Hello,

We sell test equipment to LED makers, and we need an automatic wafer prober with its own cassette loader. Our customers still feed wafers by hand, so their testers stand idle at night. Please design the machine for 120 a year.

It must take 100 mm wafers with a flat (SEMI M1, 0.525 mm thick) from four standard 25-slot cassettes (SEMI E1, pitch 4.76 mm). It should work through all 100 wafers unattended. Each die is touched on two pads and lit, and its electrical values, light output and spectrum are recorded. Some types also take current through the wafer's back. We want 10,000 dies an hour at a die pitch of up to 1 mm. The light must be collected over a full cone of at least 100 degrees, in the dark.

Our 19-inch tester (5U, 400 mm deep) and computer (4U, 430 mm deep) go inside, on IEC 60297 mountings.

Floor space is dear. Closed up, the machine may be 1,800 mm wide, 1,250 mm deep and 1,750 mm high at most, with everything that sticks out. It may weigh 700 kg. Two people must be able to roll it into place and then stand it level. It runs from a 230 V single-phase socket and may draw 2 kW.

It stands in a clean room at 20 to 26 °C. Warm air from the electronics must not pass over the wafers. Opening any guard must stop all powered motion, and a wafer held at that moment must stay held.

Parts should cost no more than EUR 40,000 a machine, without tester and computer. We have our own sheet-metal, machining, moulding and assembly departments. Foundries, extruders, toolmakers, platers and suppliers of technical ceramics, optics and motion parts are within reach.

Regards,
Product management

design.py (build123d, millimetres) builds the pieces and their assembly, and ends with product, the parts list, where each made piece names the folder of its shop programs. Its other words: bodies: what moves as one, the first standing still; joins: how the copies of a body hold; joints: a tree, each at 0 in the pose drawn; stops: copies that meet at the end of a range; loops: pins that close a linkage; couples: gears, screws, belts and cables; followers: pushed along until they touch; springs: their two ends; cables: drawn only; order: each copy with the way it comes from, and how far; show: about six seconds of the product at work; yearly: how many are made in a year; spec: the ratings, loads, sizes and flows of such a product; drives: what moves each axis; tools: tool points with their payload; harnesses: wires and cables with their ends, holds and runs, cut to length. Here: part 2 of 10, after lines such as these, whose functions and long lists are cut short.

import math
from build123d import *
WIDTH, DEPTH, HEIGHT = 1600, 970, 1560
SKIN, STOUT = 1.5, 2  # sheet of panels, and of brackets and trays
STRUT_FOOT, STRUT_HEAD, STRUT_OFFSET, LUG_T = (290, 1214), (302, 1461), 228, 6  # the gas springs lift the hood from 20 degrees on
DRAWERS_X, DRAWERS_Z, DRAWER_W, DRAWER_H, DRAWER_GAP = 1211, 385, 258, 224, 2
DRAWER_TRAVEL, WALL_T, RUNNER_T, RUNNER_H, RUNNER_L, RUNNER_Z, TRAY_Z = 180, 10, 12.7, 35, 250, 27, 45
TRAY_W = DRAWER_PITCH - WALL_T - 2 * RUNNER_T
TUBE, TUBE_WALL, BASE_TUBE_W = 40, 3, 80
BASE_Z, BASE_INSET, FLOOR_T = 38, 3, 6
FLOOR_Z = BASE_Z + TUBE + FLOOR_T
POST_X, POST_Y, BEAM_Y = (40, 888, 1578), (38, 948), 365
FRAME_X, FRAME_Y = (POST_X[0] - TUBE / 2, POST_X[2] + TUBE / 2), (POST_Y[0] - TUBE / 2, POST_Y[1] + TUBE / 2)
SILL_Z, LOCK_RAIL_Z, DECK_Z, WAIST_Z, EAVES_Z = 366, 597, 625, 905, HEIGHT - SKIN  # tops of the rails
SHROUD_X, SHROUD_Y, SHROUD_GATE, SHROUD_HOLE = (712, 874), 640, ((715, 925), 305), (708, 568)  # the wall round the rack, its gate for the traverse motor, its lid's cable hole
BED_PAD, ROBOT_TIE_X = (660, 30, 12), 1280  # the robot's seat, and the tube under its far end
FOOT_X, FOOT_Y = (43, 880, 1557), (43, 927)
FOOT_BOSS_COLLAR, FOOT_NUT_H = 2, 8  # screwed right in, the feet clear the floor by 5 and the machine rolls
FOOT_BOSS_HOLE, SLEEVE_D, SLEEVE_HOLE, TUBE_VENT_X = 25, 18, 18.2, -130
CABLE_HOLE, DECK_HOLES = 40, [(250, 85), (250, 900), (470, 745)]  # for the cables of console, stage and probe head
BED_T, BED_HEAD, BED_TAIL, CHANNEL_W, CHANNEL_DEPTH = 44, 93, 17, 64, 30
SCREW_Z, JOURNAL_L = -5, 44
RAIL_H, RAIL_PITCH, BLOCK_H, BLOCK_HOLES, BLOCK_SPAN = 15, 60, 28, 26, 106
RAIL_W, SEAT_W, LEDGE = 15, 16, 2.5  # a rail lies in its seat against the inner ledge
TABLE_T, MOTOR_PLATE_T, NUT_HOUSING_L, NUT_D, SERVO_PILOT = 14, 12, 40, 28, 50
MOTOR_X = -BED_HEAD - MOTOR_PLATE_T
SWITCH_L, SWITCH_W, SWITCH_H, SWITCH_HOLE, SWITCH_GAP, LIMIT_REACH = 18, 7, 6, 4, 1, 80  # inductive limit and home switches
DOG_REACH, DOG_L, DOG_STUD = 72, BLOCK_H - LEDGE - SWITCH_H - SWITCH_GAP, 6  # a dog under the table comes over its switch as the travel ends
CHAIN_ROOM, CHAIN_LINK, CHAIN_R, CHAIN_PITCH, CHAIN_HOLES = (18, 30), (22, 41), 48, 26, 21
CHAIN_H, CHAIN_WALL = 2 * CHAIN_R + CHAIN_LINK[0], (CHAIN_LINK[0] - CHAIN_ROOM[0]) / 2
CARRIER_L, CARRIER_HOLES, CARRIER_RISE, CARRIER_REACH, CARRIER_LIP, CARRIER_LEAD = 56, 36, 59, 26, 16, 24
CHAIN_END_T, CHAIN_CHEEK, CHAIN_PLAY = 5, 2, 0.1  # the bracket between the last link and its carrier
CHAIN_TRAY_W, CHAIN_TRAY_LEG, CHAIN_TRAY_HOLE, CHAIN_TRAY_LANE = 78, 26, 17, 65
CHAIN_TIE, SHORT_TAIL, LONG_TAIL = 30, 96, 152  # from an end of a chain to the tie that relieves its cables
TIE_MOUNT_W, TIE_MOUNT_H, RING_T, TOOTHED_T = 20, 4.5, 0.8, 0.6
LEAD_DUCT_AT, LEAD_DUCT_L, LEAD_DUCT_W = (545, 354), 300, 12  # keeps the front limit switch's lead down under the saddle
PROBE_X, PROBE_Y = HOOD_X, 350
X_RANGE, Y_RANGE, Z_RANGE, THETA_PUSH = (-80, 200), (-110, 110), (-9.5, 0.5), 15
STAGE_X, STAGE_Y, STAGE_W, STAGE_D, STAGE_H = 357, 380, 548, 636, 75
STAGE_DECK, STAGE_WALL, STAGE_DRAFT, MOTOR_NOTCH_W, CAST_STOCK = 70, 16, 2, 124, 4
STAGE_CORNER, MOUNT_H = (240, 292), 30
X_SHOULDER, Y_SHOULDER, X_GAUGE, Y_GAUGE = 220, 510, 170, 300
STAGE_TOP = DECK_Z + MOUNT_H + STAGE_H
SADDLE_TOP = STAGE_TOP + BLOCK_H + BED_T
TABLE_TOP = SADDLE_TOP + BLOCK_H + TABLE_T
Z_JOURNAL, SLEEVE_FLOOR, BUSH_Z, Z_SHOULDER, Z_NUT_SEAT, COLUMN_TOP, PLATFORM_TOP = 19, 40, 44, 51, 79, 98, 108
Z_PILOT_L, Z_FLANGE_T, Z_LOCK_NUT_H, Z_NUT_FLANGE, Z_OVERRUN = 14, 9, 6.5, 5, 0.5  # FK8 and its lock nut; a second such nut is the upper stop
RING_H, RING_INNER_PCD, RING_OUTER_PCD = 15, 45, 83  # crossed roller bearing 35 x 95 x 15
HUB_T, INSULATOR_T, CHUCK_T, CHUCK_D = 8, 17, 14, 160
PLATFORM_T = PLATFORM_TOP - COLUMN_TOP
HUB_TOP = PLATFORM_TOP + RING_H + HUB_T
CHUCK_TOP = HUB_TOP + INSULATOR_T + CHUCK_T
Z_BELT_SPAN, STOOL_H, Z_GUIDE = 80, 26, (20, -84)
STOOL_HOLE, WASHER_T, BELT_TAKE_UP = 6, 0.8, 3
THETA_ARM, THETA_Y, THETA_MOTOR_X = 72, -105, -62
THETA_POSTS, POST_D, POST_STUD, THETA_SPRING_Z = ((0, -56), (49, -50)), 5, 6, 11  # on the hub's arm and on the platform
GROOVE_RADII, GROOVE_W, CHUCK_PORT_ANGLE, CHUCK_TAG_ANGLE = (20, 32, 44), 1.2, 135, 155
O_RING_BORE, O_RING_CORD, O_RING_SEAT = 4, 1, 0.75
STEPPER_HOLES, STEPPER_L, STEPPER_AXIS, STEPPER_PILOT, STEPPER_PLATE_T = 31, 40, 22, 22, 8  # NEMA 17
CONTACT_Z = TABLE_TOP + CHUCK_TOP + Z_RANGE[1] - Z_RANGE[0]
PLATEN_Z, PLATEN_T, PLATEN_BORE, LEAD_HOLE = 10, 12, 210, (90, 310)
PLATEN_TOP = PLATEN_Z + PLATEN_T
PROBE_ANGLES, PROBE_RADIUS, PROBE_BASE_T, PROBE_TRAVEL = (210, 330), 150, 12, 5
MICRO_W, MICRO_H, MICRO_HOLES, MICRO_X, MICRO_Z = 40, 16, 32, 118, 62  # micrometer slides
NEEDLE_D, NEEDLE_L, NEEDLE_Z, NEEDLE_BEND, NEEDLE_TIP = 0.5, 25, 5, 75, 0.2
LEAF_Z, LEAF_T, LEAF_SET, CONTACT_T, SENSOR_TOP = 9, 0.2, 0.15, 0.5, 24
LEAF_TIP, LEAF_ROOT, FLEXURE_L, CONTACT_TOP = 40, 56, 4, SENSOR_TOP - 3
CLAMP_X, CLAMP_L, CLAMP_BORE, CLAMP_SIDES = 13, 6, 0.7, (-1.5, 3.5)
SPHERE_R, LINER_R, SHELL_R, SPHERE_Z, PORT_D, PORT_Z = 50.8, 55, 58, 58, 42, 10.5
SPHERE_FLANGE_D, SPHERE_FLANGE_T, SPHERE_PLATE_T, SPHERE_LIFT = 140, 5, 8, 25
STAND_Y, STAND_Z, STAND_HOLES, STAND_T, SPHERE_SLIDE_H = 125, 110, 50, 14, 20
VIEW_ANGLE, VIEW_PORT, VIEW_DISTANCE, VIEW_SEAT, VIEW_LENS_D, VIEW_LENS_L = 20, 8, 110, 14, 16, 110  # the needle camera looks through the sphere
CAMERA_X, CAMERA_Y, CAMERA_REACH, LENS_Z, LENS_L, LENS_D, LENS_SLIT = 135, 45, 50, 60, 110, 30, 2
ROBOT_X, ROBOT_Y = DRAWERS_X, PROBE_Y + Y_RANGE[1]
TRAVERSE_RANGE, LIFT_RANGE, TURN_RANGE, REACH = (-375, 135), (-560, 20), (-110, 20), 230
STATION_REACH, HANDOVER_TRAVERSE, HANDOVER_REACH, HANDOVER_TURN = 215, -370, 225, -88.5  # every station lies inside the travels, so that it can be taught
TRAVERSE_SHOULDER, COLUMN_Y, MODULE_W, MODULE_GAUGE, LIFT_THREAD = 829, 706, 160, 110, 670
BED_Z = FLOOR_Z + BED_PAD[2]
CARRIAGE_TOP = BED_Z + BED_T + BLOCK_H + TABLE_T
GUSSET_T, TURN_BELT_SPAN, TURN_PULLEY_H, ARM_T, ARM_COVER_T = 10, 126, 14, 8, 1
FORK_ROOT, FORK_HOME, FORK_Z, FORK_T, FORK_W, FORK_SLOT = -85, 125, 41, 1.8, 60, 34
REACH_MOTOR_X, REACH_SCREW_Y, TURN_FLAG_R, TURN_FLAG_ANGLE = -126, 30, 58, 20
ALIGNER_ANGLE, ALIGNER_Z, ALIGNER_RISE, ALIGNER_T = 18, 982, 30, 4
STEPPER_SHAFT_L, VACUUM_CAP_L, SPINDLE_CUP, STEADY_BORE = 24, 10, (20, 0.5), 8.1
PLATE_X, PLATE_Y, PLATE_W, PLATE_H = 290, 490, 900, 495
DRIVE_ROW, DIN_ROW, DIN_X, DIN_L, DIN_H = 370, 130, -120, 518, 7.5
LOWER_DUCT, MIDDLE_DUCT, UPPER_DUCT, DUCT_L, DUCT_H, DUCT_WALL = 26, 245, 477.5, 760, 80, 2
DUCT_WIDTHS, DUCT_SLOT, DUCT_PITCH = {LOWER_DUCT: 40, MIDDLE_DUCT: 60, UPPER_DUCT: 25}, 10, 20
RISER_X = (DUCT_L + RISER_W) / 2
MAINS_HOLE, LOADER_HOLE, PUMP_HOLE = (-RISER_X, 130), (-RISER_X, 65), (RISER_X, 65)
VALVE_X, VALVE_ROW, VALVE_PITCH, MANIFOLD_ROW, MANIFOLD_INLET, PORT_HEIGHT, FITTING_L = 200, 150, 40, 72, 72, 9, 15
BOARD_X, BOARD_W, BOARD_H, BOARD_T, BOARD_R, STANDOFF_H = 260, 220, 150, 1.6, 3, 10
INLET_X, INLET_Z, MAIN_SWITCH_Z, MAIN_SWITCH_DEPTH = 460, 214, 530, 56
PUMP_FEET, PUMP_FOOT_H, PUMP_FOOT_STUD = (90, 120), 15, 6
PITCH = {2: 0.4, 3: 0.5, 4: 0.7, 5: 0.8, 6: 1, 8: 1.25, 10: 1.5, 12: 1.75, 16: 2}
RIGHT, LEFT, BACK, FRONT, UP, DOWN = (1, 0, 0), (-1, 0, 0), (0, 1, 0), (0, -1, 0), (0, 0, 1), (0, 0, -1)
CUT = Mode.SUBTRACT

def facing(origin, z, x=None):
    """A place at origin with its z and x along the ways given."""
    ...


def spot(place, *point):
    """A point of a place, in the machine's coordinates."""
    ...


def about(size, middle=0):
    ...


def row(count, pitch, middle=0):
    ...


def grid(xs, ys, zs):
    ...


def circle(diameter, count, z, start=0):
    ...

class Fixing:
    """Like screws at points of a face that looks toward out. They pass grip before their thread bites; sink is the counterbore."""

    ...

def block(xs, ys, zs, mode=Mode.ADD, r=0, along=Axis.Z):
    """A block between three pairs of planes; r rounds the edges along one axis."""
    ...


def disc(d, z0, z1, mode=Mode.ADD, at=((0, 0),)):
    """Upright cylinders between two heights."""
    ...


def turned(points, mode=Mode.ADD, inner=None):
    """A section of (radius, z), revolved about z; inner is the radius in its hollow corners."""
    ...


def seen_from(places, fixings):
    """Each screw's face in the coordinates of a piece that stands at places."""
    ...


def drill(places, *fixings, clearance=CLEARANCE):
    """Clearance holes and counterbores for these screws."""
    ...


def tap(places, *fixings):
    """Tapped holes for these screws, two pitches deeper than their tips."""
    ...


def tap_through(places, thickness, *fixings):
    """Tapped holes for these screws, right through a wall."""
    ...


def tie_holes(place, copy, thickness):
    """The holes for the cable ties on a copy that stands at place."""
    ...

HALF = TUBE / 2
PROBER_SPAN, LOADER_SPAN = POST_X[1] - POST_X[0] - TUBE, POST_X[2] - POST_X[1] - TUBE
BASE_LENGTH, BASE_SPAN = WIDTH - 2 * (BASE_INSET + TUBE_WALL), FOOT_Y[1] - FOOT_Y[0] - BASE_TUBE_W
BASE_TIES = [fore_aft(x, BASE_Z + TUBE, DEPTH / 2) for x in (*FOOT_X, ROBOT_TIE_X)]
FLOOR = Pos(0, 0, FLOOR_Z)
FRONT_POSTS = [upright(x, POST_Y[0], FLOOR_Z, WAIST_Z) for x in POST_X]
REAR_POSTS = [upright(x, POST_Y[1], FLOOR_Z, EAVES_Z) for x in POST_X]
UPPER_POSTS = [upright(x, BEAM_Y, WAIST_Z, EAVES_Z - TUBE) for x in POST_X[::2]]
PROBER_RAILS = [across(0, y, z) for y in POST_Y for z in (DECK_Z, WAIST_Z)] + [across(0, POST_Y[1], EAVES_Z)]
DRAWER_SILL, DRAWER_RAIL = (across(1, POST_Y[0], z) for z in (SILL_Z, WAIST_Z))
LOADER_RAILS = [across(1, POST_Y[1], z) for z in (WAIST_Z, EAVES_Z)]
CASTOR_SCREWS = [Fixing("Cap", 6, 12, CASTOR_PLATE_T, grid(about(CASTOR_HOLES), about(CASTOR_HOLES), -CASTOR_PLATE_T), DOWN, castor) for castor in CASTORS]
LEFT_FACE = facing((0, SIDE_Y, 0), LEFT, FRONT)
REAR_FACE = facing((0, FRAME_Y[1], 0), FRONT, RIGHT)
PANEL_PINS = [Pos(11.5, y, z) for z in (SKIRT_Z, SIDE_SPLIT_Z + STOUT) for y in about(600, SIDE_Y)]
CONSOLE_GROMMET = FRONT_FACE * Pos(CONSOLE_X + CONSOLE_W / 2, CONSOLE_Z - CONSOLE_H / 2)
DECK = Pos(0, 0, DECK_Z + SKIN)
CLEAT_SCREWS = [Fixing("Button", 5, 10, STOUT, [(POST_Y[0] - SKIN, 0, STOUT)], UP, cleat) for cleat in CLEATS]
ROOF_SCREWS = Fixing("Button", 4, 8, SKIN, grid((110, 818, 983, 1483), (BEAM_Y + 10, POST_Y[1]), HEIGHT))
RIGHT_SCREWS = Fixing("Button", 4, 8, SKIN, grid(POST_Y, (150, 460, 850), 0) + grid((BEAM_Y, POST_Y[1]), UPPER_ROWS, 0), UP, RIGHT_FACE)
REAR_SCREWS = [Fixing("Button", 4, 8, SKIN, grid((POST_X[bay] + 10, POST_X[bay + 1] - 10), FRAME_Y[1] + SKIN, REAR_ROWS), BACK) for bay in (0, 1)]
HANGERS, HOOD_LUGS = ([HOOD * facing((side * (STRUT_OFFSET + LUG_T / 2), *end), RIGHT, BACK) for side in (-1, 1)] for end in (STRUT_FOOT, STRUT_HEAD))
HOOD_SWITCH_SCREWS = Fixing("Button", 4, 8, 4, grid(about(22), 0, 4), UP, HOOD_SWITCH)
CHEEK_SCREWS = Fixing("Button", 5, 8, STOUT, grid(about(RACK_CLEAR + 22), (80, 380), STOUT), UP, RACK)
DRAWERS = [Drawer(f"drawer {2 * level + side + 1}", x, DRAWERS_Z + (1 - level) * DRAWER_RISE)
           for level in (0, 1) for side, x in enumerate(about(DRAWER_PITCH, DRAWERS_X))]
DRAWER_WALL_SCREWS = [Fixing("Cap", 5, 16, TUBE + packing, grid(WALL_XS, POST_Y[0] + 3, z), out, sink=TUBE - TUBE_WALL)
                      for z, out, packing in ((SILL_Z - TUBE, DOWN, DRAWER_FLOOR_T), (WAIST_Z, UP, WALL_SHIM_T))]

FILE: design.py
class ScrewAxis:
    """A servo axis: two rails, four blocks and a ball screw in a channel. Its table stands at table, the nut's flange nut further on."""

    def __init__(self, name, place, fixed, moving, lead, thread, gauge, table, stroke, nut=22, table_t=TABLE_T):
        self.name, self.place, self.fixed, self.moving, self.lead, self.thread = name, place, fixed, moving, lead, thread
        self.rotor, self.gauge = name + " screw", gauge
        self.span = (-BED_HEAD, thread + BED_TAIL)
        self.rail_holes = (BED_HEAD + thread + BED_TAIL - 40) // RAIL_PITCH + 1
        self.rails = [place * Pos(sum(self.span) / 2, y) for y in about(gauge)]
        self.blocks = [place * Pos(x, y) for y in about(gauge) for x in about(BLOCK_SPAN, table)]
        self.table = place * Pos(table, 0, BLOCK_H)
        beside = gauge / 2 + (21.5 if gauge == MODULE_GAUGE else -21.5)
        self.limits = [place * facing((table + end + side * LIMIT_REACH, beside, LEDGE), UP, (side, 0, 0)) for side, end in zip((-1, 1), sorted(stroke))]
        self.dogs = [self.table * facing((x, beside, 0), DOWN, RIGHT) for x in about(2 * DOG_REACH)]
        self.bumpers = [place * facing((-2, 0, SCREW_Z), RIGHT), place * facing((thread - 6, 0, SCREW_Z), LEFT)]
        self.screw, self.tail, self.nut, self.lock_nut, self.coupling, self.motor = (
            place * facing((x, 0, SCREW_Z), RIGHT, BACK) for x in (0, thread + 4, table + nut, 2 - JOURNAL_L, -JOURNAL_L - 45, MOTOR_X))
        length = 12 if table_t == TABLE_T else 40
        pattern = [[middle + step for middle in about(span) for step in about(BLOCK_HOLES)] for span in (BLOCK_SPAN, gauge)]
        self.rail_screws = Fixing("Cap", 4, 20, RAIL_H, grid(row(self.rail_holes, RAIL_PITCH, sum(self.span) / 2), about(gauge), RAIL_H), UP, place, 5.3, fixed)
        self.support_screws = Fixing("Cap", 6, 45, 35, grid((-21, -8, thread + 4), about(46), 35 - CHANNEL_DEPTH), UP, place, body=fixed)
        self.plate_screws = Fixing("Cap", 6, 25, MOTOR_PLATE_T, grid(MOTOR_X, about(82), (-12, -30)), LEFT, place, body=fixed)
        self.motor_screws = Fixing("Cap", 5, 16, 7.5, circle(70, 4, -7.5, 45), DOWN, self.motor, body=fixed)
        self.nut_screws = Fixing("Cap", 5, 20, 10, circle(38, 4, -10, 45), DOWN, self.nut, body=moving)
        self.housing_screws = Fixing("Cap", 5, 16, TABLE_T, grid((nut + 8, nut + NUT_HOUSING_L - 8), about(40), TABLE_T), UP, self.table, 6, moving)
        self.block_screws = Fixing("Cap", 4, length, table_t, grid(*pattern, table_t), UP, self.table, table_t + 4.5 - length, moving)


class CableChain:
    """A drag chain beside an axis. Its carrier is screwed to a face of the moving part; the fixed end lies ahead links behind the moving one."""

    def __init__(self, axis, face, out, up, bend, links, ahead, relief, tray=None):
        self.foot = -CARRIER_LEAD if relief == LONG_TAIL else 0
        self.links, self.ahead, self.relief, self.out, self.up = links, ahead, relief, out, up
        self.carrier = facing(face, up, out)
        moving_end = Vector(spot(self.carrier, CARRIER_REACH, 0, CARRIER_RISE - CHAIN_END_T - CHAIN_H))
        self.place = facing(moving_end - Vector(bend) * ahead * CHAIN_PITCH, up, bend)
        self.screws = Fixing("Button", 4, 6 if tray else 10, CHAIN_WALL, grid(0, about(CHAIN_HOLES), CHAIN_WALL), UP, self.place, body=axis.fixed)
        self.end = self.place * Pos(ahead * CHAIN_PITCH, 0, CHAIN_H)
        self.end_screws = Fixing("Button", 4, 6, STOUT, grid(0, about(CHAIN_HOLES), CHAIN_END_T + STOUT), UP, self.end, body=axis.moving)
        self.carrier_screws = Fixing("Button", 4, 10, STOUT, grid(STOUT, about(CARRIER_HOLES, self.foot), 0), RIGHT, self.carrier, body=axis.moving)
        if tray:  # its length, its tail, how far its leg stands behind the carrier's, and whether that leg points up or down
            self.tray_length, tail, behind, self.tray_side = tray
            middle = Vector(spot(self.place, self.tray_length / 2 - tail, 0, 0))
            self.tray = facing(middle - Vector(out) * (CARRIER_REACH + behind), up, out)
            holes = grid(STOUT, about(0.7 * self.tray_length), self.tray_side * CHAIN_TRAY_HOLE)
            self.tray_screws = Fixing("Button", 4, 8, STOUT, holes, RIGHT, self.tray, body=axis.fixed)


class ScrewStepper:
    """A lead-screw stepper on an upright plate, its face at x, y on a deck that is t thick."""

    def __init__(self, deck, x, y, t, body):
        self.motor = deck * facing((x, y, STEPPER_AXIS), RIGHT, BACK)
        self.motor_screws = Fixing("Cap", 3, 12, STEPPER_PLATE_T, stepper_holes(STEPPER_PLATE_T), UP, self.motor, body=body)
        self.plate_screws = Fixing("Cap", 4, 12, t, grid(x + STEPPER_PLATE_T / 2, about(18, y), -t), DOWN, deck, 4.4, body)


def earth_screw(place, rings):
    """Clamps ring terminals to bare metal, under a toothed washer."""
    grip = rings * RING_T + TOOTHED_T
    return Fixing("Button", 5, 8 if rings < 3 else 10, grip, [(0, 0, grip)], UP, place)


def stepper_holes(z):
    return grid(about(STEPPER_HOLES), about(STEPPER_HOLES), z)


# Stage
STAGE = Pos(STAGE_X, STAGE_Y, DECK_Z + MOUNT_H)
STAGE_CORNERS = grid(about(2 * STAGE_CORNER[0]), about(2 * STAGE_CORNER[1]), 0)
MOUNTS = [STAGE * Pos(x, y, -MOUNT_H) for x, y, _ in STAGE_CORNERS]
PILLARS = [STAGE * Pos(x, y, STAGE_H) for x, y, _ in STAGE_CORNERS]
PILLAR_H = CONTACT_Z + PLATEN_Z - STAGE_TOP
MOUNT_SCREWS = Fixing("Cap", 10, 50, TUBE, STAGE_CORNERS, DOWN, STAGE * Pos(0, 0, -MOUNT_H - TUBE))
Y_AXIS = ScrewAxis("stage y", facing((STAGE_X, Y_SHOULDER, STAGE_TOP), UP, FRONT), "frame", "saddle", 5, 350, Y_GAUGE, Y_SHOULDER - PROBE_Y, Y_RANGE, -NUT_HOUSING_L / 2, BED_T + LEDGE)
X_AXIS = ScrewAxis("stage x", Pos(X_SHOULDER, PROBE_Y, SADDLE_TOP), "saddle", "x table", 5, 350, X_GAUGE, PROBE_X - X_SHOULDER, X_RANGE)
SADDLE_W, X_TABLE_L, X_TABLE_W = X_GAUGE + 34, 170, X_GAUGE + 44
Y_CHAIN = CableChain(Y_AXIS, (X_SHOULDER + X_AXIS.span[1], PROBE_Y - 35, STAGE_TOP + CHAIN_H + CHAIN_END_T - CARRIER_RISE), RIGHT, UP, FRONT, 6, 0, LONG_TAIL)
X_CHAIN = CableChain(X_AXIS, spot(X_AXIS.table, -35, X_TABLE_W / 2, TABLE_T / 2), BACK, UP, LEFT, 6, 2, SHORT_TAIL, (380, 210, (X_TABLE_W - SADDLE_W) / 2, 1))
SLEEVE = Pos(PROBE_X, PROBE_Y, TABLE_TOP)
RISER = SLEEVE * Pos(0, 0, -Z_RANGE[0])
STOOL = SLEEVE * Pos(0, Z_BELT_SPAN)
Z_MOTOR = STOOL * facing((0, 0, STOOL_H), DOWN, RIGHT)
Z_PULLEY, Z_PINION = SLEEVE * Pos(0, 0, 2) * Rot(0, 0, 90), STOOL * Pos(0, 0, 2) * Rot(0, 0, 90)
Z_SUPPORT, Z_NUT = SLEEVE * Pos(0, 0, SLEEVE_FLOOR), RISER * Pos(0, 0, Z_NUT_SEAT)
PLATFORM, HUB, INSULATOR, CHUCK = (RISER * Pos(0, 0, z) for z in (PLATFORM_TOP, HUB_TOP - HUB_T, HUB_TOP, CHUCK_TOP))
THETA_RAIL = PLATFORM * Pos(0, THETA_Y)
YOKE = THETA_RAIL * Pos(0, 0, 10)
THETA_NUT = THETA_RAIL * facing((18, 0, STEPPER_AXIS), RIGHT, BACK)
SPRING_ENDS = [Vector(spot(PLATFORM, *post, THETA_SPRING_Z)) for post in THETA_POSTS]
SPRING_RUN = SPRING_ENDS[1] - SPRING_ENDS[0]
HUB_POST, PLATFORM_POST = facing(spot(HUB, *THETA_POSTS[0], 1), DOWN, SPRING_RUN), facing(spot(PLATFORM, *THETA_POSTS[1], 0), UP, SPRING_RUN)
THETA_SPRING, THETA_SPRING_L = facing(SPRING_ENDS[0], SPRING_RUN, UP) * Pos(0, 0, POST_D / 2), round(SPRING_RUN.length - POST_D, 2)
THETA = ScrewStepper(PLATFORM, THETA_MOTOR_X, THETA_Y, PLATFORM_T, "z platform")
SLEEVE_SCREWS = Fixing("Cap", 5, 20, 10, circle(98, 4, 10, 45), UP, SLEEVE, body="x table")
STOOL_SCREWS = Fixing("Cap", 4, 35, STOOL_H + WASHER_T, grid(about(54), 0, STOOL_H + WASHER_T), UP, STOOL, body="x table")
Z_MOTOR_SCREWS = Fixing("Cap", 3, 8, 4, stepper_holes(4), UP, Z_MOTOR, body="x table")
Z_SUPPORT_SCREWS = Fixing("Cap", 3, 12, Z_FLANGE_T, circle(35, 4, Z_FLANGE_T, 45), UP, Z_SUPPORT, 4, "x table")
Z_PULLEY_SCREW = Fixing("Set", 4, 6, -2, [(9, 0, 12.5)], RIGHT, Z_PULLEY, body="z screw")
Z_PINION_SCREW = Fixing("Set", 3, 5, -2, [(7, 0, 12.5)], RIGHT, Z_PINION, body="z rotor")
Z_NUT_SCREWS = Fixing("Cap", 4, 10, Z_NUT_FLANGE, circle(27, 2, Z_NUT_FLANGE, 30) + circle(27, 2, Z_NUT_FLANGE, 150), UP, Z_NUT, body="z platform")
PLATFORM_SCREWS = Fixing("Cap", 4, 12, PLATFORM_T, circle(49, 4, 0), UP, PLATFORM, 5.5, "z platform")
THETA_RING_SCREWS = Fixing("Cap", 4, 20, RING_H, circle(RING_OUTER_PCD, 4, RING_H, 22.5), UP, PLATFORM, 4.4, "z platform")
THETA_RAIL_SCREWS = Fixing("Cap", 3, 10, 6.5, grid(row(4, 20), 0, 6.5), UP, THETA_RAIL, 3.5, "z platform")
YOKE_SCREWS = Fixing("Cap", 3, 8, 5, grid(about(10), about(15), 5), UP, YOKE, body="theta yoke")
THETA_NUT_SCREWS = Fixing("Cap", 3, 10, 3.5, grid(about(16), 0, 3.5), UP, THETA_NUT, body="theta yoke")
HUB_SCREWS = Fixing("Cap", 4, 12, HUB_T, circle(RING_INNER_PCD, 4, HUB_T, 45), UP, HUB, 4.4, "chuck")
INSULATOR_SCREWS = Fixing("Cap", 4, 16, INSULATOR_T, circle(80, 4, INSULATOR_T, 45), UP, INSULATOR, 7.5, "chuck")
CHUCK_SCREWS = Fixing("Cap", 4, 20, CHUCK_T, circle(132, 4, 0), UP, CHUCK, 5, "chuck")
CHUCK_TAG = CHUCK * Rot(0, 0, CHUCK_TAG_ANGLE) * facing((CHUCK_D / 2, 0, -CHUCK_T / 2), RIGHT, BACK)
CHUCK_TAG_SCREW = Fixing("Button", 3, 6, 0.5, [(0, 0, 0.5)], UP, CHUCK_TAG, body="chuck")
STAGE_EARTH = earth_screw(Y_AXIS.place * Pos(-75, Y_GAUGE / 2 - 20, LEDGE), 1)

# Probe head: from the needles' point on the chuck at contact
HEAD = Pos(PROBE_X, PROBE_Y, CONTACT_Z)
PLATEN = HEAD * Pos(0, 0, PLATEN_TOP)
PLATEN_SCREWS = Fixing("Cap", 8, 25, PLATEN_T, STAGE_CORNERS, UP, Pos(STAGE_X, STAGE_Y, CONTACT_Z + PLATEN_TOP))


class Manipulator:
    """One needle with its edge sensor and three micrometer slides; x points away from the needle's tip."""

    def __init__(self, name, angle):
        self.name, self.place = name, HEAD * Rot(0, 0, angle)
        self.base = self.place * Pos(PROBE_RADIUS, 0, PLATEN_TOP)
        self.stage = self.base * Pos(0, 0, PROBE_BASE_T)
        self.cross = self.stage * Pos(0, 0, MICRO_H) * Rot(0, 0, -90)
        self.bracket = self.stage * Pos(0, 0, 2 * MICRO_H)
        self.slide = self.place * facing((MICRO_X, 0, MICRO_Z), LEFT, UP)
        holes = about(MICRO_HOLES)
        self.base_screws = Fixing("Cap", 5, 20, PROBE_BASE_T, grid(-15, about(68), PROBE_BASE_T), UP, self.base)
        self.stage_screws = Fixing("Cap", 3, 12, PROBE_BASE_T, grid(holes, holes, 0), DOWN, self.base, 4)
        self.bracket_screws = Fixing("Cap", 3, 10, 6, grid(holes, holes, 6), UP, self.bracket, body=name + " y")
        self.slide_screws = Fixing("Cap", 3, 6, 6, grid(holes, holes, -6), DOWN, self.slide, 3.5, name + " y")
        self.arm_screws = Fixing("Cap", 3, 10, 6, grid(holes, 0, MICRO_H + 6), UP, self.slide, body=name + " z")
        self.sensor_screws = Fixing("Cap", 3, 12, 6, grid((78, 85), 0, SENSOR_TOP + 6), UP, self.place, body=name + " z")
        self.leaf_screws = Fixing("Cap", 2, 5, LEAF_T, grid((60, 68), 0, LEAF_Z), DOWN, self.place, body=name + " z")
        self.contact_screws = Fixing("Cap", 2, 5, CONTACT_T, grid((64, 72), 6 + CONTACT_T, CONTACT_TOP - 3), BACK, self.place, body=name + " z")
        self.needle_screw = Fixing("Set", 2, 3, -1, [(CLAMP_X, 3 + NEEDLE_D / 2, NEEDLE_Z)], BACK, self.place, body=name + " z")


PROBES = [Manipulator(name, angle) for name, angle in zip(("left probe", "right probe"), PROBE_ANGLES)]
PROBE = PROBES[0]
SPHERE = HEAD * Pos(0, 0, SPHERE_Z)
SPHERE_PLATE = SPHERE * Pos(0, 0, -SPHERE_FLANGE_T)
SPHERE_CROWN = SHELL_R + 6
DETECTOR = SPHERE * Pos(0, 0, SPHERE_CROWN)
VIEW = HEAD * Rot(-VIEW_ANGLE, 0, 0) * Pos(0, 0, VIEW_DISTANCE)
STANDS = [PLATEN * Pos(0, STAND_Y), PLATEN * Pos(CAMERA_X, CAMERA_Y + CAMERA_REACH)]
SPHERE_SLIDE = HEAD * facing((0, STAND_Y, STAND_Z), FRONT, UP)
SPHERE_HANGER = SPHERE_SLIDE * Pos(0, 0, SPHERE_SLIDE_H)
LENS = HEAD * Pos(CAMERA_X, CAMERA_Y, LENS_Z)
LENS_CLAMP = HEAD * Pos(CAMERA_X, CAMERA_Y, STAND_Z + STAND_HOLES / 2)
SPECTROMETER = PLATEN * Pos(-60, 260)
STAND_SCREWS = [Fixing("Cap", 6, 25, STAND_T, grid(about(50), (28, 52), STAND_T), UP, stand) for stand in STANDS]
SPHERE_SLIDE_SCREWS = Fixing("Cap", 4, 20, STAND_T, grid(about(STAND_HOLES), about(STAND_HOLES), -STAND_T), DOWN, SPHERE_SLIDE)
HANGER_SCREWS = Fixing("Cap", 4, 16, 10, grid(about(STAND_HOLES), about(STAND_HOLES), 10), UP, SPHERE_HANGER, body="sphere")
SPHERE_PLATE_SCREWS = Fixing("Cap", 4, 16, SPHERE_PLATE_T, grid(row(3, 20), STAND_Y - SPHERE_SLIDE_H - 5, -SPHERE_PLATE_T), DOWN, SPHERE_PLATE, body="sphere")
SPHERE_SCREWS = Fixing("Cap", 4, 16, 2 * SPHERE_FLANGE_T, circle(129, 4, SPHERE_FLANGE_T, 45), UP, SPHERE, body="sphere")
DETECTOR_SCREWS = Fixing("Cap", 3, 10, 5, circle(38, 3, 5, 60), UP, DETECTOR, body="sphere")
VIEW_SCREW = Fixing("Set", 4, 6, -3, [(0, VIEW_LENS_D / 2 + 6, VIEW_SEAT / 2)], BACK, VIEW, body="sphere")
SPOT_FACE = SPHERE.inverse() * VIEW_SCREW.faces[0] * Pos(0, 0, -VIEW_SCREW.grip)  # on the upper shell
LENS_CLAMP_SCREWS = Fixing("Cap", 4, 25, STAND_T, grid(about(STAND_HOLES), CAMERA_REACH + STAND_T, 0), BACK, LENS_CLAMP)
PINCH_SCREW = Fixing("Cap", 4, 20, 13, [(12, -22, 0)], RIGHT, LENS_CLAMP)
RING_LIGHT_SCREWS = [Fixing("Set", 3, 6, -1.1, [(20.9, 0, 6)], RIGHT, LENS * Rot(0, 0, angle)) for angle in (0, 120, 240)]  # their cup points bite into the barrel
SPECTROMETER_SCREWS = Fixing("Cap", 4, 10, 3, grid(about(164), 0, 3), UP, SPECTROMETER)

# Loader
TRAVERSE = ScrewAxis("traverse", Pos(TRAVERSE_SHOULDER, COLUMN_Y + MODULE_W / 2, BED_Z + BED_T), "frame", "column", 10, 600, MODULE_GAUGE,
                     ROBOT_X - TRAVERSE_SHOULDER, TRAVERSE_RANGE)
LIFT = ScrewAxis("lift", facing((ROBOT_X, COLUMN_Y, CARRIAGE_TOP + LIFT_THREAD + BED_TAIL), FRONT, DOWN), "column", "lift table", 10, LIFT_THREAD, MODULE_GAUGE,
                 6 + LIFT_RANGE[1], [-end for end in LIFT_RANGE])
AXES = [Y_AXIS, X_AXIS, TRAVERSE, LIFT]
TURN_TABLE_BACK = COLUMN_Y - BLOCK_H - ROBOT_Y
TURN_TABLE = Pos(ROBOT_X, ROBOT_Y, LIFT.table.position.Z + MODULE_W / 2 + TABLE_T)
GUSSETS = [facing((x, COLUMN_Y, CARRIAGE_TOP - TABLE_T), RIGHT, BACK) for x in about(MODULE_W + GUSSET_T, ROBOT_X)]
GUSSETS += [TURN_TABLE * facing((x, TURN_TABLE_BACK, 0), RIGHT, FRONT) for x in about(MODULE_W + GUSSET_T)]
DOWELS = [gusset * facing((*at, side * GUSSET_T / 2), (0, 0, side)) for gusset, side in zip(GUSSETS, (-1, 1, -1, 1)) for at in ((TABLE_T / 2, 100), (105, TABLE_T / 2))]
TRAVERSE_CHAIN = CableChain(TRAVERSE, spot(TRAVERSE.table, 35 - CARRIER_LEAD, MODULE_W / 2, TABLE_T / 2), BACK, UP, RIGHT, 13, 5, LONG_TAIL, (390, 56, 0, 1))
LIFT_CHAIN = CableChain(LIFT, spot(GUSSETS[3], 23, 68, GUSSET_T / 2), RIGHT, FRONT, UP, 15, 11, SHORT_TAIL, (416, 56, GUSSET_T, -1))
CHAINS, CHAIN_NAMES = [Y_CHAIN, X_CHAIN, TRAVERSE_CHAIN, LIFT_CHAIN], ["Y", "X", "Traverse", "Lift"]
CARRIERS = [f"{name}-{k}" for k in (1, 2) for name in ("Chain carrier", "Short chain carrier")]
TURN_MOTOR = TURN_TABLE * Pos(0, TURN_BELT_SPAN)
TURN_PULLEY = TURN_TABLE * Pos(0, 0, RING_H) * Rot(0, 0, 90)
TURN_PINION = TURN_MOTOR * facing((0, 0, RING_H + 10), DOWN, RIGHT)
ARM = TURN_TABLE * Pos(0, 0, RING_H + TURN_PULLEY_H + ARM_T) * Rot(0, 0, -90)
REACH_RAIL = ARM * Pos(FORK_ROOT + REACH / 2, 0)
REACH_BLOCK, FORK_MOUNT, FORK = (ARM * Pos(FORK_ROOT, 0, z) for z in (0, 13, FORK_Z))
REACH_NUT = ARM * facing((FORK_ROOT, REACH_SCREW_Y, STEPPER_AXIS), LEFT, BACK)
REACHER = ScrewStepper(ARM, REACH_MOTOR_X, REACH_SCREW_Y, ARM_T, "arm")
STEADY = ARM * facing((REACH_MOTOR_X + 290, REACH_SCREW_Y, STEPPER_AXIS), RIGHT, BACK)
ALIGNER = Pos(ROBOT_X + HANDOVER_TRAVERSE, ROBOT_Y, ALIGNER_Z) * Rot(0, 0, -ALIGNER_ANGLE) * Pos(0, -FORK_HOME - STATION_REACH) * Rot(0, 0, ALIGNER_ANGLE)
ALIGNER_MOTOR = ALIGNER * Pos(0, 0, -ALIGNER_T)
O_RINGS = [FORK * Pos(0, 0, -FORK_T - O_RING_SEAT / 2), ALIGNER_MOTOR * Pos(0, 0, STEPPER_SHAFT_L + O_RING_SEAT / 2)]
MAPPER = ARM * Pos(163, -23)
WAFERS = [CHUCK, FORK * Pos(FORK_HOME - FORK_ROOT, 0)] + [drawer.wafer for drawer in DRAWERS]
BED_ROWS = about(143)
BED_PADS = [TRAVERSE.place * Pos(sum(TRAVERSE.span) / 2, y, -BED_T) for y in BED_ROWS]
BED_SCREWS = Fixing("Cap", 6, 45, BED_T + LEDGE, grid((-40, 240, 520), BED_ROWS, LEDGE), UP, TRAVERSE.place, 9 + LEDGE)
GUSSET_SCREWS = [Fixing("Cap", 5, 20, GUSSET_T, grid(TABLE_T / 2, (74, 147), side * GUSSET_T / 2) + grid((80, 135), TABLE_T / 2, side * GUSSET_T / 2), (0, 0, side), gusset, body=body)
                 for gusset, side, body in zip(GUSSETS, (-1, 1, -1, 1), ("column", "column", "lift table", "lift table"))]
TURN_RING_SCREWS = Fixing("Cap", 4, 20, RING_H, circle(RING_OUTER_PCD, 4, RING_H, 22.5), UP, TURN_TABLE, 4.4, "lift table")
TURN_PLATE_SCREWS = Fixing("Cap", 4, 12, 4, grid(about(66), about(30), 4), UP, TURN_MOTOR, body="lift table")
TURN_MOTOR_SCREWS = Fixing("Cap", 3, 8, 4, stepper_holes(4), UP, TURN_MOTOR, body="lift table")
TURN_PINION_SCREW = Fixing("Set", 3, 5, -2, [(7, 0, 12.5)], RIGHT, TURN_PINION, body="turn rotor")
ARM_SCREWS = Fixing("Cap", 4, 25, ARM_T + TURN_PULLEY_H, circle(RING_INNER_PCD, 4, 0, 45), UP, ARM, 4.4, "arm")
REACH_RAIL_SCREWS = Fixing("Cap", 3, 10, 8, grid(row(6, 50), 0, 8), UP, REACH_RAIL, 4.5, "arm")
STEADY_SCREWS = Fixing("Cap", 3, 16, ARM_T, grid(about(16), -STEPPER_AXIS - ARM_T, 5), FRONT, STEADY, body="arm")
ARM_COVER_SCREWS = Fixing("Button", 3, 6, ARM_COVER_T, grid((-60, 120), 53, -ARM_T / 2), BACK, ARM, body="arm")
FORK_MOUNT_SCREWS = Fixing("Cap", 3, 25, FORK_Z - FORK_T - 13, grid(about(15), about(20), -FORK_T), UP, FORK, 4.2, "fork")
REACH_NUT_SCREWS = Fixing("Cap", 3, 10, 3.5, grid(about(16), 0, 3.5), UP, REACH_NUT, body="fork")
FORK_SCREWS = Fixing("Button", 3, 8, FORK_T, [(-16, 0, 0), (16, -9, 0), (16, 9, 0)], UP, FORK, body="fork")
MAPPER_SCREWS = Fixing("Cap", 3, 16, 11, grid((-10, 4), 0, 11), UP, MAPPER, body="arm")
ALIGNER_SCREWS = Fixing("Button", 5, 10, ALIGNER_T, grid((680, 760), POST_Y[0] + HALF + ALIGNER_T, WAIST_Z - HALF), BACK)
ALIGNER_MOTOR_SCREWS = Fixing("Cap", 3, 8, ALIGNER_T, stepper_holes(0), UP, ALIGNER)
SPINDLE_SCREW = Fixing("Set", 3, 5, -2, [(8.5, 0, 12)], RIGHT, ALIGNER, body="aligner spindle")
LINE_SENSOR_SCREWS = Fixing("Cap", 4, 10, ALIGNER_T, grid((-68, -44), 0, -ALIGNER_T), DOWN, ALIGNER)

# Electrics: z looks to the left from the mounting plate
PLATE = facing((PLATE_X, PLATE_Y, FLOOR_Z), LEFT, FRONT)
SERVO_DRIVES = [PLATE * Pos(x, DRIVE_ROW) for x in row(4, 3 * DUCT_PITCH, -210)]
STEPPER_DRIVERS = [PLATE * Pos(x, DRIVE_ROW) for x in row(5, 2 * DUCT_PITCH, 20)]
DIN_RAIL = PLATE * Pos(DIN_X, DIN_ROW)
BREAKER, FUSE, *CONTACTORS, SAFETY_RELAY, LOGIC_SUPPLY, MOTOR_SUPPLY, TERMINALS = (PLATE * Pos(slot * DUCT_PITCH, DIN_ROW, DIN_H) for slot in (-18, -16, -14, -11, -9, -7, -4, 2))
PLATE_HOLES = [MAINS_HOLE, LOADER_HOLE, PUMP_HOLE]
OPEN_GROMMETS = [DECK * Pos(*hole) for hole in DECK_HOLES] + [PLATE * Pos(*hole) for hole in PLATE_HOLES] + [CONSOLE_GROMMET, DECK * Pos(*SHROUD_HOLE)]
BOARD = PLATE * Pos(BOARD_X, DRIVE_ROW, STANDOFF_H)
BOARD_HOLES = grid(row(3, BOARD_W / 2 - 6), about(BOARD_H - 12), BOARD_T) + [(0, 0, BOARD_T)]
STANDOFFS = [BOARD * Pos(x, y, -STANDOFF_H) for x, y, _ in BOARD_HOLES]
VALVES = [PLATE * Pos(x, VALVE_ROW) * Rot(0, 0, 90) for x in row(3, VALVE_PITCH, VALVE_X)]  # chuck, fork, aligner
FILTER, MANIFOLD = PLATE * Pos(335, DIN_ROW), PLATE * Pos(VALVE_X, MANIFOLD_ROW)
PUMP, LEAD_DUCT = Pos(470, 600, FLOOR_Z + PUMP_FOOT_H), Pos(*LEAD_DUCT_AT, DECK_Z + MOUNT_H + STAGE_DECK)
PLATE_SCREWS = Fixing("Button", 5, 8, STOUT, grid(PLATE_X + 22, row(3, 345, PLATE_Y), FLOOR_Z + STOUT))
SERVO_DRIVE_SCREWS = [Fixing("Button", 4, 8, 4, grid(0, about(156), 4), UP, place) for place in SERVO_DRIVES]
STEPPER_DRIVER_SCREWS = [Fixing("Button", 4, 8, 4, grid(0, about(108), 4), UP, place) for place in STEPPER_DRIVERS]
DIN_SCREWS = Fixing("Button", 4, 6, 1, grid(row(3, 240), 0, 1), UP, DIN_RAIL)
DUCT_SCREWS = Fixing("Button", 4, 6, DUCT_WALL, grid(about(560), list(DUCT_WIDTHS), DUCT_WALL) + grid(about(2 * RISER_X), (25, 420), DUCT_WALL), UP, PLATE)
BOARD_SCREWS = Fixing("Button", 3, 6, BOARD_T, BOARD_HOLES, UP, BOARD)
VALVE_SCREWS = [Fixing("Cap", 3, 25, 18, [(-17.5, -9, 18), (17.5, 9, 18)], UP, valve) for valve in VALVES]
FILTER_SCREWS = Fixing("Button", 4, 8, 3, grid(about(72), 30, 3), UP, FILTER)
MANIFOLD_SCREWS = Fixing("Cap", 3, 25, 2 * PORT_HEIGHT, grid((-20, 56), 7, 2 * PORT_HEIGHT), UP, MANIFOLD)
MAIN_EARTH = earth_screw(FLOOR * Pos(INLET_X, 840), 2)
DRAWER_EARTH = earth_screw(facing((DRAWERS_X + WALL_T / 2, POST_Y[0] + 12, 840), RIGHT), 4)
# What lifts off, swings or slides has an earth wire, and so has the panel with the inlet. The other panels are bonded by their screws, whose seats are left bare.
EARTH_TABS = [("Lower side panel-1", LEFT_FACE * facing((420, 150, -SKIN), DOWN, RIGHT)),
              ("Rear post-1", facing((POST_X[0], POST_Y[1] - HALF, 780), FRONT, UP)), ("Upper side panel-1", facing((SKIN, 830, 780), RIGHT, UP)),
              ("Floor plate-1", FLOOR * Pos(INLET_X + 50, 920)), ("Prober rear panel-1", REAR_FACE * Pos(INLET_X - 60, 150)),
              ("Strut hanger-1", HANGERS[0] * Pos(70, 186, LUG_T / 2)), ("Hood lug-1", HOOD_LUGS[0] * Pos(-16, 26, LUG_T / 2)),
              *[(f"Drawer tray-{k}", drawer.tray * facing((STOUT - TRAY_W / 2, 24, -14), RIGHT, BACK)) for k, drawer in enumerate(DRAWERS, 1)],
              *[(CARRIERS[k], CHAINS[k].carrier * Pos(CARRIER_REACH, LONG_TAIL - 30, CARRIER_RISE + STOUT)) for k in (0, 2)]]
PUMP_MOUNTS = [PUMP * Pos(*p) for p in grid(*map(about, PUMP_FEET), -PUMP_FOOT_H)]
PUMP_SCREWS = Fixing("Cap", 5, 12, 6, grid(*map(about, PUMP_FEET), 6), UP, PUMP)
VACUUM_PORTS = [CHUCK * Rot(0, 0, CHUCK_PORT_ANGLE) * facing((CHUCK_D / 2, 0, -CHUCK_T / 2), RIGHT), FORK_MOUNT * facing((0, -14.5, 14), FRONT)]
VALVE_INLETS, VALVE_OUTLETS = ([valve * facing((side * 22, 0, PORT_HEIGHT), (side, 0, 0), UP) for valve in VALVES] for side in (-1, 1))
VACUUM_PORTS += VALVE_INLETS + VALVE_OUTLETS[2:]
VACUUM_PORTS += [ALIGNER_MOTOR * facing((0, 0, -STEPPER_L - VACUUM_CAP_L), DOWN)]

# Switches: two limits on each servo axis, and the homes of Z, theta, turn and reach. The limits and the turn's sense through their top, the others through their nose.
TURN_FLAG = ARM * Rot(0, 0, -TURN_FLAG_ANGLE) * Pos(TURN_FLAG_R, 0)
SWITCHES = [(limit, axis.fixed) for axis in AXES for limit in axis.limits]
SWITCHES += [(PLATFORM * Pos(*Z_GUIDE) * Pos(15, 0), "z platform"), (THETA_RAIL * Pos(-THETA_PUSH - 8, 10 + SWITCH_GAP + SWITCH_L / 2) * Rot(0, 0, 90), "z platform"),
             (TURN_TABLE * Rot(0, 0, 180 - TURN_FLAG_ANGLE) * Pos(TURN_FLAG_R + 5, 0), "lift table"), (REACH_BLOCK * Pos(-9, -13.5 - SWITCH_GAP - SWITCH_L / 2) * Rot(0, 0, -90), "arm")]
SWITCH_COPIES = [*[f"Proximity switch-{k}" for k in range(1, 9)], "Home switch-1", "Home switch-2", "Proximity switch-9", "Home switch-3"]
SWITCH_SCREWS = [Fixing("Cap", 3, 10, SWITCH_H, [(SWITCH_HOLE, 0, SWITCH_H)], UP, place, body=body) for place, body in SWITCHES]


# The interface board's sockets, with the net at each pin. Those of unlike pin-outs differ in series or in their number of ways; None is a spare way
def sensor_pins(*names):
    """Three-wire sensors with NPN outputs."""
    return [net for name in names for net in ("+24V", name, "GND")]


def button_pins(*numbers):
    return [*[f"{part}{k}" for k in numbers for part in ("BUTTON", "BUTTON_LAMP")], "+24V", "GND"]


SERVO_NAMES, STEPPER_NAMES = ["Y", "X", "TRAVERSE", "LIFT"], ["Z", "THETA", "TURN", "REACH", "ALIGNER"]
SWITCH_NETS = [f"{axis}_LIMIT{k}" for axis in SERVO_NAMES for k in (1, 2)] + [f"{axis}_HOME" for axis in STEPPER_NAMES[:4]]

BOARD_PINS = {
    "J1": ["24V_IN", "GND"],
    "J2": [*[f"{axis}_{line}" for axis in SERVO_NAMES + STEPPER_NAMES for line in ("STEP", "DIR")], "GND", "GND", "CLOCK", "LATCH", "DATA_OUT", "DATA_IN", "BLANK", "GND",
           "WHEEL_A_IN", "WHEEL_B_IN", "EDGE1_IN", "EDGE2_IN", "TEST_END_IN", "TEST_START_OUT", "GND", "JOY_X", "JOY_Y", "WAFER_EDGE", "GND"],  # motion card
    **{f"J{k}": [*[f"{axis}_{line}" for line in ("STEP_P", "STEP_N", "DIR_P", "DIR_N", "ON", "ALARM")], "+24V", "GND"] for k, axis in enumerate(SERVO_NAMES, 3)},
    **{f"J{k}": ["+5V", f"{axis}_STEP_N", "+5V", f"{axis}_DIR_N"] for k, axis in enumerate(STEPPER_NAMES, 7)},
    "J12": sensor_pins(*SWITCH_NETS[:4], *SWITCH_NETS[8:10]),  # stage
    "J13": [*sensor_pins(*SWITCH_NETS[4:8], *SWITCH_NETS[10:12], "MAPPER"), "GND"],  # loader
    "J14": [*sensor_pins("WAFER_EDGE"), "+24V", "GND", *[f"{line}{k}" for k in (1, 2, 3, 4) for line in ("DRAWER", "UNLOCK")], "GND", None, None],  # aligner and guard locks
    "J15": [*sensor_pins("CHUCK_HELD", "FORK_HELD"), *button_pins(4, 5, 6)],  # switch strip
    "J16": [*button_pins(1, 2, 3), *[f"KEY{k}" for k in range(1, 10)], "GND", "+24V", "WHEEL_A", "WHEEL_B", "+5V", "JOY_X", "JOY_Y"],  # console
    "J17": button_pins(7),
    "J18": [net for k in (1, 2, 3, 4) for net in ("+24V", f"LAMP{2 * k - 1}", f"LAMP{2 * k}")],  # drawer lamps
    "J19": [net for k in (1, 2, 3) for net in ("+24V", f"VALVE{k}")],
    "J20": ["24V_MOTOR", "BRAKE"],
    "J21": ["24V_MOTOR", "GND", None],  # live only while the contactor is in
    "J22": ["+24V", "RING_LIGHT"],
    "J23": ["+24V", "GND", "+24V", "GND", None],  # fans
    "J24": ["+24V", "EDGE1", "EDGE2", "TEST_END", "TEST_START", "GND", "24V_MOTOR"],  # tester, which reads the edge sensors; its source works only on the motor supply
}
PH_SOCKETS = ("J17", "J22")  # JST PH, 2.0 pitch
SOCKET_ROW = 57
BOARD_SOCKETS = {
    **{f"J{k}": (x, SOCKET_ROW) for k, x in zip((1, *range(3, 12)), (96, *row(4, 25, -50), *row(5, 16, 46)))},
    **{f"J{k}": (x, -SOCKET_ROW) for k, x in enumerate((-84, -46, -10, 20, 57, 90), 12)},
    "J18": (72, 14), "J19": (86, 2), "J20": (78, -10), "J21": (89, -10), "J22": (100, -10), "J23": (97, 14), "J24": (96, 12 - SOCKET_ROW),
}


# ---------------------------------------------------------------- materials and bought units
STEEL, SHEET, STAINLESS, CAST_IRON = "mild steel S235", "steel DC01", "stainless steel 304", "cast iron"
ALUMINIUM, ALUMINIUM_SHEET, BEARING_STEEL = "aluminium 6061-T6", "aluminium 5052-H32", "bearing steel 100Cr6"
CREAM, CHARCOAL, BLACK_ANODISED = "#d6d4bf paint", "#3a3c3c paint", "black anodised aluminium"
FOOT_UNIT = "levelling foot M16 x 50, steel base 80 with rubber pad, 800 kg"
CASTOR_UNIT = "low heavy-duty swivel castor, cast nylon roller 50 x 48, plate 82 x 82, 400 kg"
LOCK_UNIT = "quarter-turn cam lock 19 x 16, triangular insert 7"
HINGE_UNIT = "stainless hinge 60 x 72 with a stop at 80 degrees"
STRUT_UNIT = "gas spring 8/18, stroke 140, length 365, 180 N, damped both ways"
KEYPAD_UNIT = "self-adhesive membrane keypad 196 x 78, 9 keys"
WHEEL_UNIT = "hand wheel encoder 60, 100 detents, 24 V"
JOYSTICK_UNIT = "two-axis joystick, spring centred, 5 V"
BUTTON_UNIT = "lit push button 22 mm, 1 NO 1 NC, 24 V"
STOP_UNIT = "emergency stop button 40 mm, latching, 2 NC"
MAIN_SWITCH_UNIT = "main isolator switch, 2 poles, 230 V 20 A, padlockable, 22 mm centre mounting"
GUARD_LOCK_UNIT = "guard-locking safety switch with its key, spring to lock, 1000 N, solenoid 24 V 3 W, 2 NC and 1 signal contact"
MONITOR_UNIT = "LCD monitor 19 inch, VESA 100, 230 V 25 W"
ARM_UNIT = "folding monitor arm with friction pivots, 8 kg"
KEYBOARD_UNIT = "USB keyboard with touch pad 330 x 170"
TESTER_UNIT = "LED source-measure tester, 19 inch 5U, 230 V 200 W"
COMPUTER_UNIT = "industrial computer with motion card, 19 inch 4U, 230 V 250 W"
RUNNER_UNIT = "soft-close ball-bearing drawer slide 35 x 12.7 x 250, travel 180, draws itself in through a damper over the last 45, hold-in detent"
GUIDE_UNIT = "profile rail guide size 15 with square blocks and wipers"
STAGE_SCREW_UNIT = "ground ball screw 16 x 5 with flange nut, ends for BK12 and BF12"
LOADER_SCREW_UNIT = "rolled ball screw 16 x 10 with flange nut, ends for BK12 and BF12"
FIXED_UNIT = "fixed-end bearing unit BK12, two angular contact bearings 7001"
FLOATING_UNIT = "floating-end bearing unit BF12, ball bearing 6000"
SERVO_UNIT = "AC servo motor 60 mm, 230 V 200 W, 0.64 Nm, 3000 rpm, with encoder"
BRAKE_SERVO_UNIT = "AC servo motor 60 mm, 230 V 400 W, 1.27 Nm, 3000 rpm, with encoder and 24 V brake"
STEPPER_UNIT = "stepper motor NEMA 17 x 40, 0.42 Nm, 24 V 1.5 A"
HOLLOW_STEPPER_UNIT = "hollow-shaft stepper motor NEMA 17 x 40 with sealed vacuum cap M5, 0.42 Nm, 24 V 1.5 A"
SCREW_STEPPER_UNIT = "stepper motor NEMA 17 x 40 with Tr8 lead screw and nut, 0.42 Nm, 24 V 1.5 A"
ROLLER_RING_UNIT = "crossed roller bearing 35 x 95 x 15 with mounting holes, sealed"
Z_SUPPORT_UNIT = "fixed-end flange bearing unit FK8, two angular contact bearings 708"
Z_SCREW_UNIT = "ground ball screw 10 x 2 with flange nut, one end for FK8, the other M8 x 1"
THETA_GUIDE_UNIT = "miniature rail guide size 9, 75 long"
REACH_GUIDE_UNIT = "miniature rail guide size 12, 270 long"
CROSS_SLIDE_UNIT = "XY micrometer slide 40 x 40, travel 10, spring loaded, self-locking"
HEIGHT_SLIDE_UNIT = "micrometer slide 40 x 40, travel 10, spring loaded, self-locking"
SPHERE_SLIDE_UNIT = "micrometer slide 60 x 60, travel 25, spring loaded, self-locking"


def made(folder, material, finish, threads=(), **words):
    return {"folder": folder, "material": material, "finish": finish, **({"threads": threads} if threads else {}), **words}


def bought(name, material, finish, grams, threads=(), **words):
    return {"bought": name, "material": material, "finish": finish, "grams": grams, **({"threads": threads} if threads else {}), **words}


def thread(d, z_from, z_to, male=False, pitch=None, at=(0, 0)):
    """A thread along a piece's z."""
    return {"male": male, "d": d, "pitch": pitch or PITCH[d], "from": [*at, z_from], "to": [*at, z_to]}


def tapped(place, *fixings, within=1000):
    """The tapped holes of a bought unit that stands at place."""
    return [{"male": False, "d": f.d, "pitch": PITCH[f.d], "from": spot(face, 0, 0, -f.grip), "to": spot(face, 0, 0, -f.reach - PITCH[f.d])}
            for f, face in seen_from(place, fixings) if math.hypot(*spot(face)[:2]) < within]


STEPPER_THREADS = [thread(3, 0, -5, at=hole[:2]) for hole in stepper_holes(0)]
VALVE_THREADS = [{"male": False, "d": 5, "pitch": PITCH[5], "from": [side * 22, 0, 9], "to": [side * 16, 0, 9]} for side in (-1, 1)]


# ---------------------------------------------------------------- frame
def tube(length, width=TUBE):
    """Cold-formed hollow section along x, EN 10219, with a vent for welding."""
    block(about(length), about(width), about(TUBE), r=2 * TUBE_WALL, along=Axis.X)
    block(about(length), about(width - 2 * TUBE_WALL), about(TUBE - 2 * TUBE_WALL), CUT, TUBE_WALL, Axis.X)
    disc(4.5, -HALF, 0, CUT, [(TUBE_VENT_X, 0)])


def make_base_beam():
    with BuildPart() as piece:
        tube(BASE_LENGTH, BASE_TUBE_W)
        disc(FOOT_BOSS_HOLE, -HALF, HALF, CUT, [(x - WIDTH / 2, 0) for x in FOOT_X])
    return piece.part


def make_base_tie():
    with BuildPart() as piece:
        tube(BASE_SPAN, BASE_TUBE_W)
        disc(4.5, 0, HALF, CUT, [spot(BASE_TIES[0].inverse() * pin) for pin in PANEL_PINS[:2]])
        disc(8, 0, HALF, CUT, [spot(BASE_TIES[1].inverse() * face) for face in CHEEK_SCREWS.faces[2:]])  # room for the tips of the rack's screws
    return piece.part


def make_base_cap():
    with BuildPart() as piece:
        block(about(BASE_TUBE_W), about(TUBE), (0, TUBE_WALL), r=2 * TUBE_WALL)
    return piece.part


def make_foot_boss():
    with BuildPart() as piece:
        turned([(8, -FOOT_BOSS_COLLAR), (20, -FOOT_BOSS_COLLAR), (20, 0), (12.4, 0), (12.4, TUBE - 2), (11.4, TUBE - 1), (8, TUBE - 1)])
    return piece.part


def make_floor_plate():
    with BuildPart() as piece:
        block(FRAME_X, FRAME_Y, (-FLOOR_T, 0), r=6)
        tap_through(FLOOR, FLOOR_T, *CASTOR_SCREWS, CHEEK_SCREWS, PLATE_SCREWS, MAIN_EARTH)
        disc(5, -FLOOR_T, 0, CUT, [spot(foot) for foot in PUMP_MOUNTS])
        disc(10, -FLOOR_T, 0, CUT, [spot(face) for face in BED_SCREWS.faces])  # the bed pads' tap runs out here
        tie_holes(FLOOR, "Floor plate-1", FLOOR_T)
    return piece.part


def make_bed_pad():
    """The robot's seat: welded on the floor plate across two base ties, then milled level with its twin."""
    with BuildPart() as piece:
        length, width, height = BED_PAD
        block(about(length), about(width), (-height, 0))
        tap_through(BED_PADS[0], height, BED_SCREWS)
    return piece.part


def make_front_post():
    with BuildPart() as piece:
        tube(WAIST_Z - FLOOR_Z)
        tap(FRONT_POSTS, *CLEAT_SCREWS, RIGHT_SCREWS)
    return piece.part


def make_rear_post():
    with BuildPart() as piece:
        tube(EAVES_Z - FLOOR_Z)
        tap(REAR_POSTS, *REAR_SCREWS, RIGHT_SCREWS, *CLEAT_SCREWS)
    return piece.part


def make_upper_post():
    with BuildPart() as piece:
        tube(EAVES_Z - TUBE - WAIST_Z)
        tap(UPPER_POSTS, RIGHT_SCREWS, *CLEAT_SCREWS)
    return piece.part


def make_prober_rail():
    with BuildPart() as piece:
        tube(PROBER_SPAN)
        tap(PROBER_RAILS, ALIGNER_SCREWS, ROOF_SCREWS, HOOD_SWITCH_SCREWS, CLEAT_SCREWS[14])
    return piece.part


def drawer_tube(place, fixing):
    """The screws of the drawer walls bear on its inner wall; their heads pass the outer one."""
    tube(LOADER_SPAN)
    drill(place, fixing)


def make_drawer_sill():
    with BuildPart() as piece:
        drawer_tube(DRAWER_SILL, DRAWER_WALL_SCREWS[0])
    return piece.part


def make_drawer_rail():
    with BuildPart() as piece:
        drawer_tube(DRAWER_RAIL, DRAWER_WALL_SCREWS[1])
    return piece.part


def make_loader_rail():
    with BuildPart() as piece:
        tube(LOADER_SPAN)
        tap(LOADER_RAILS, ROOF_SCREWS)
    return piece.part
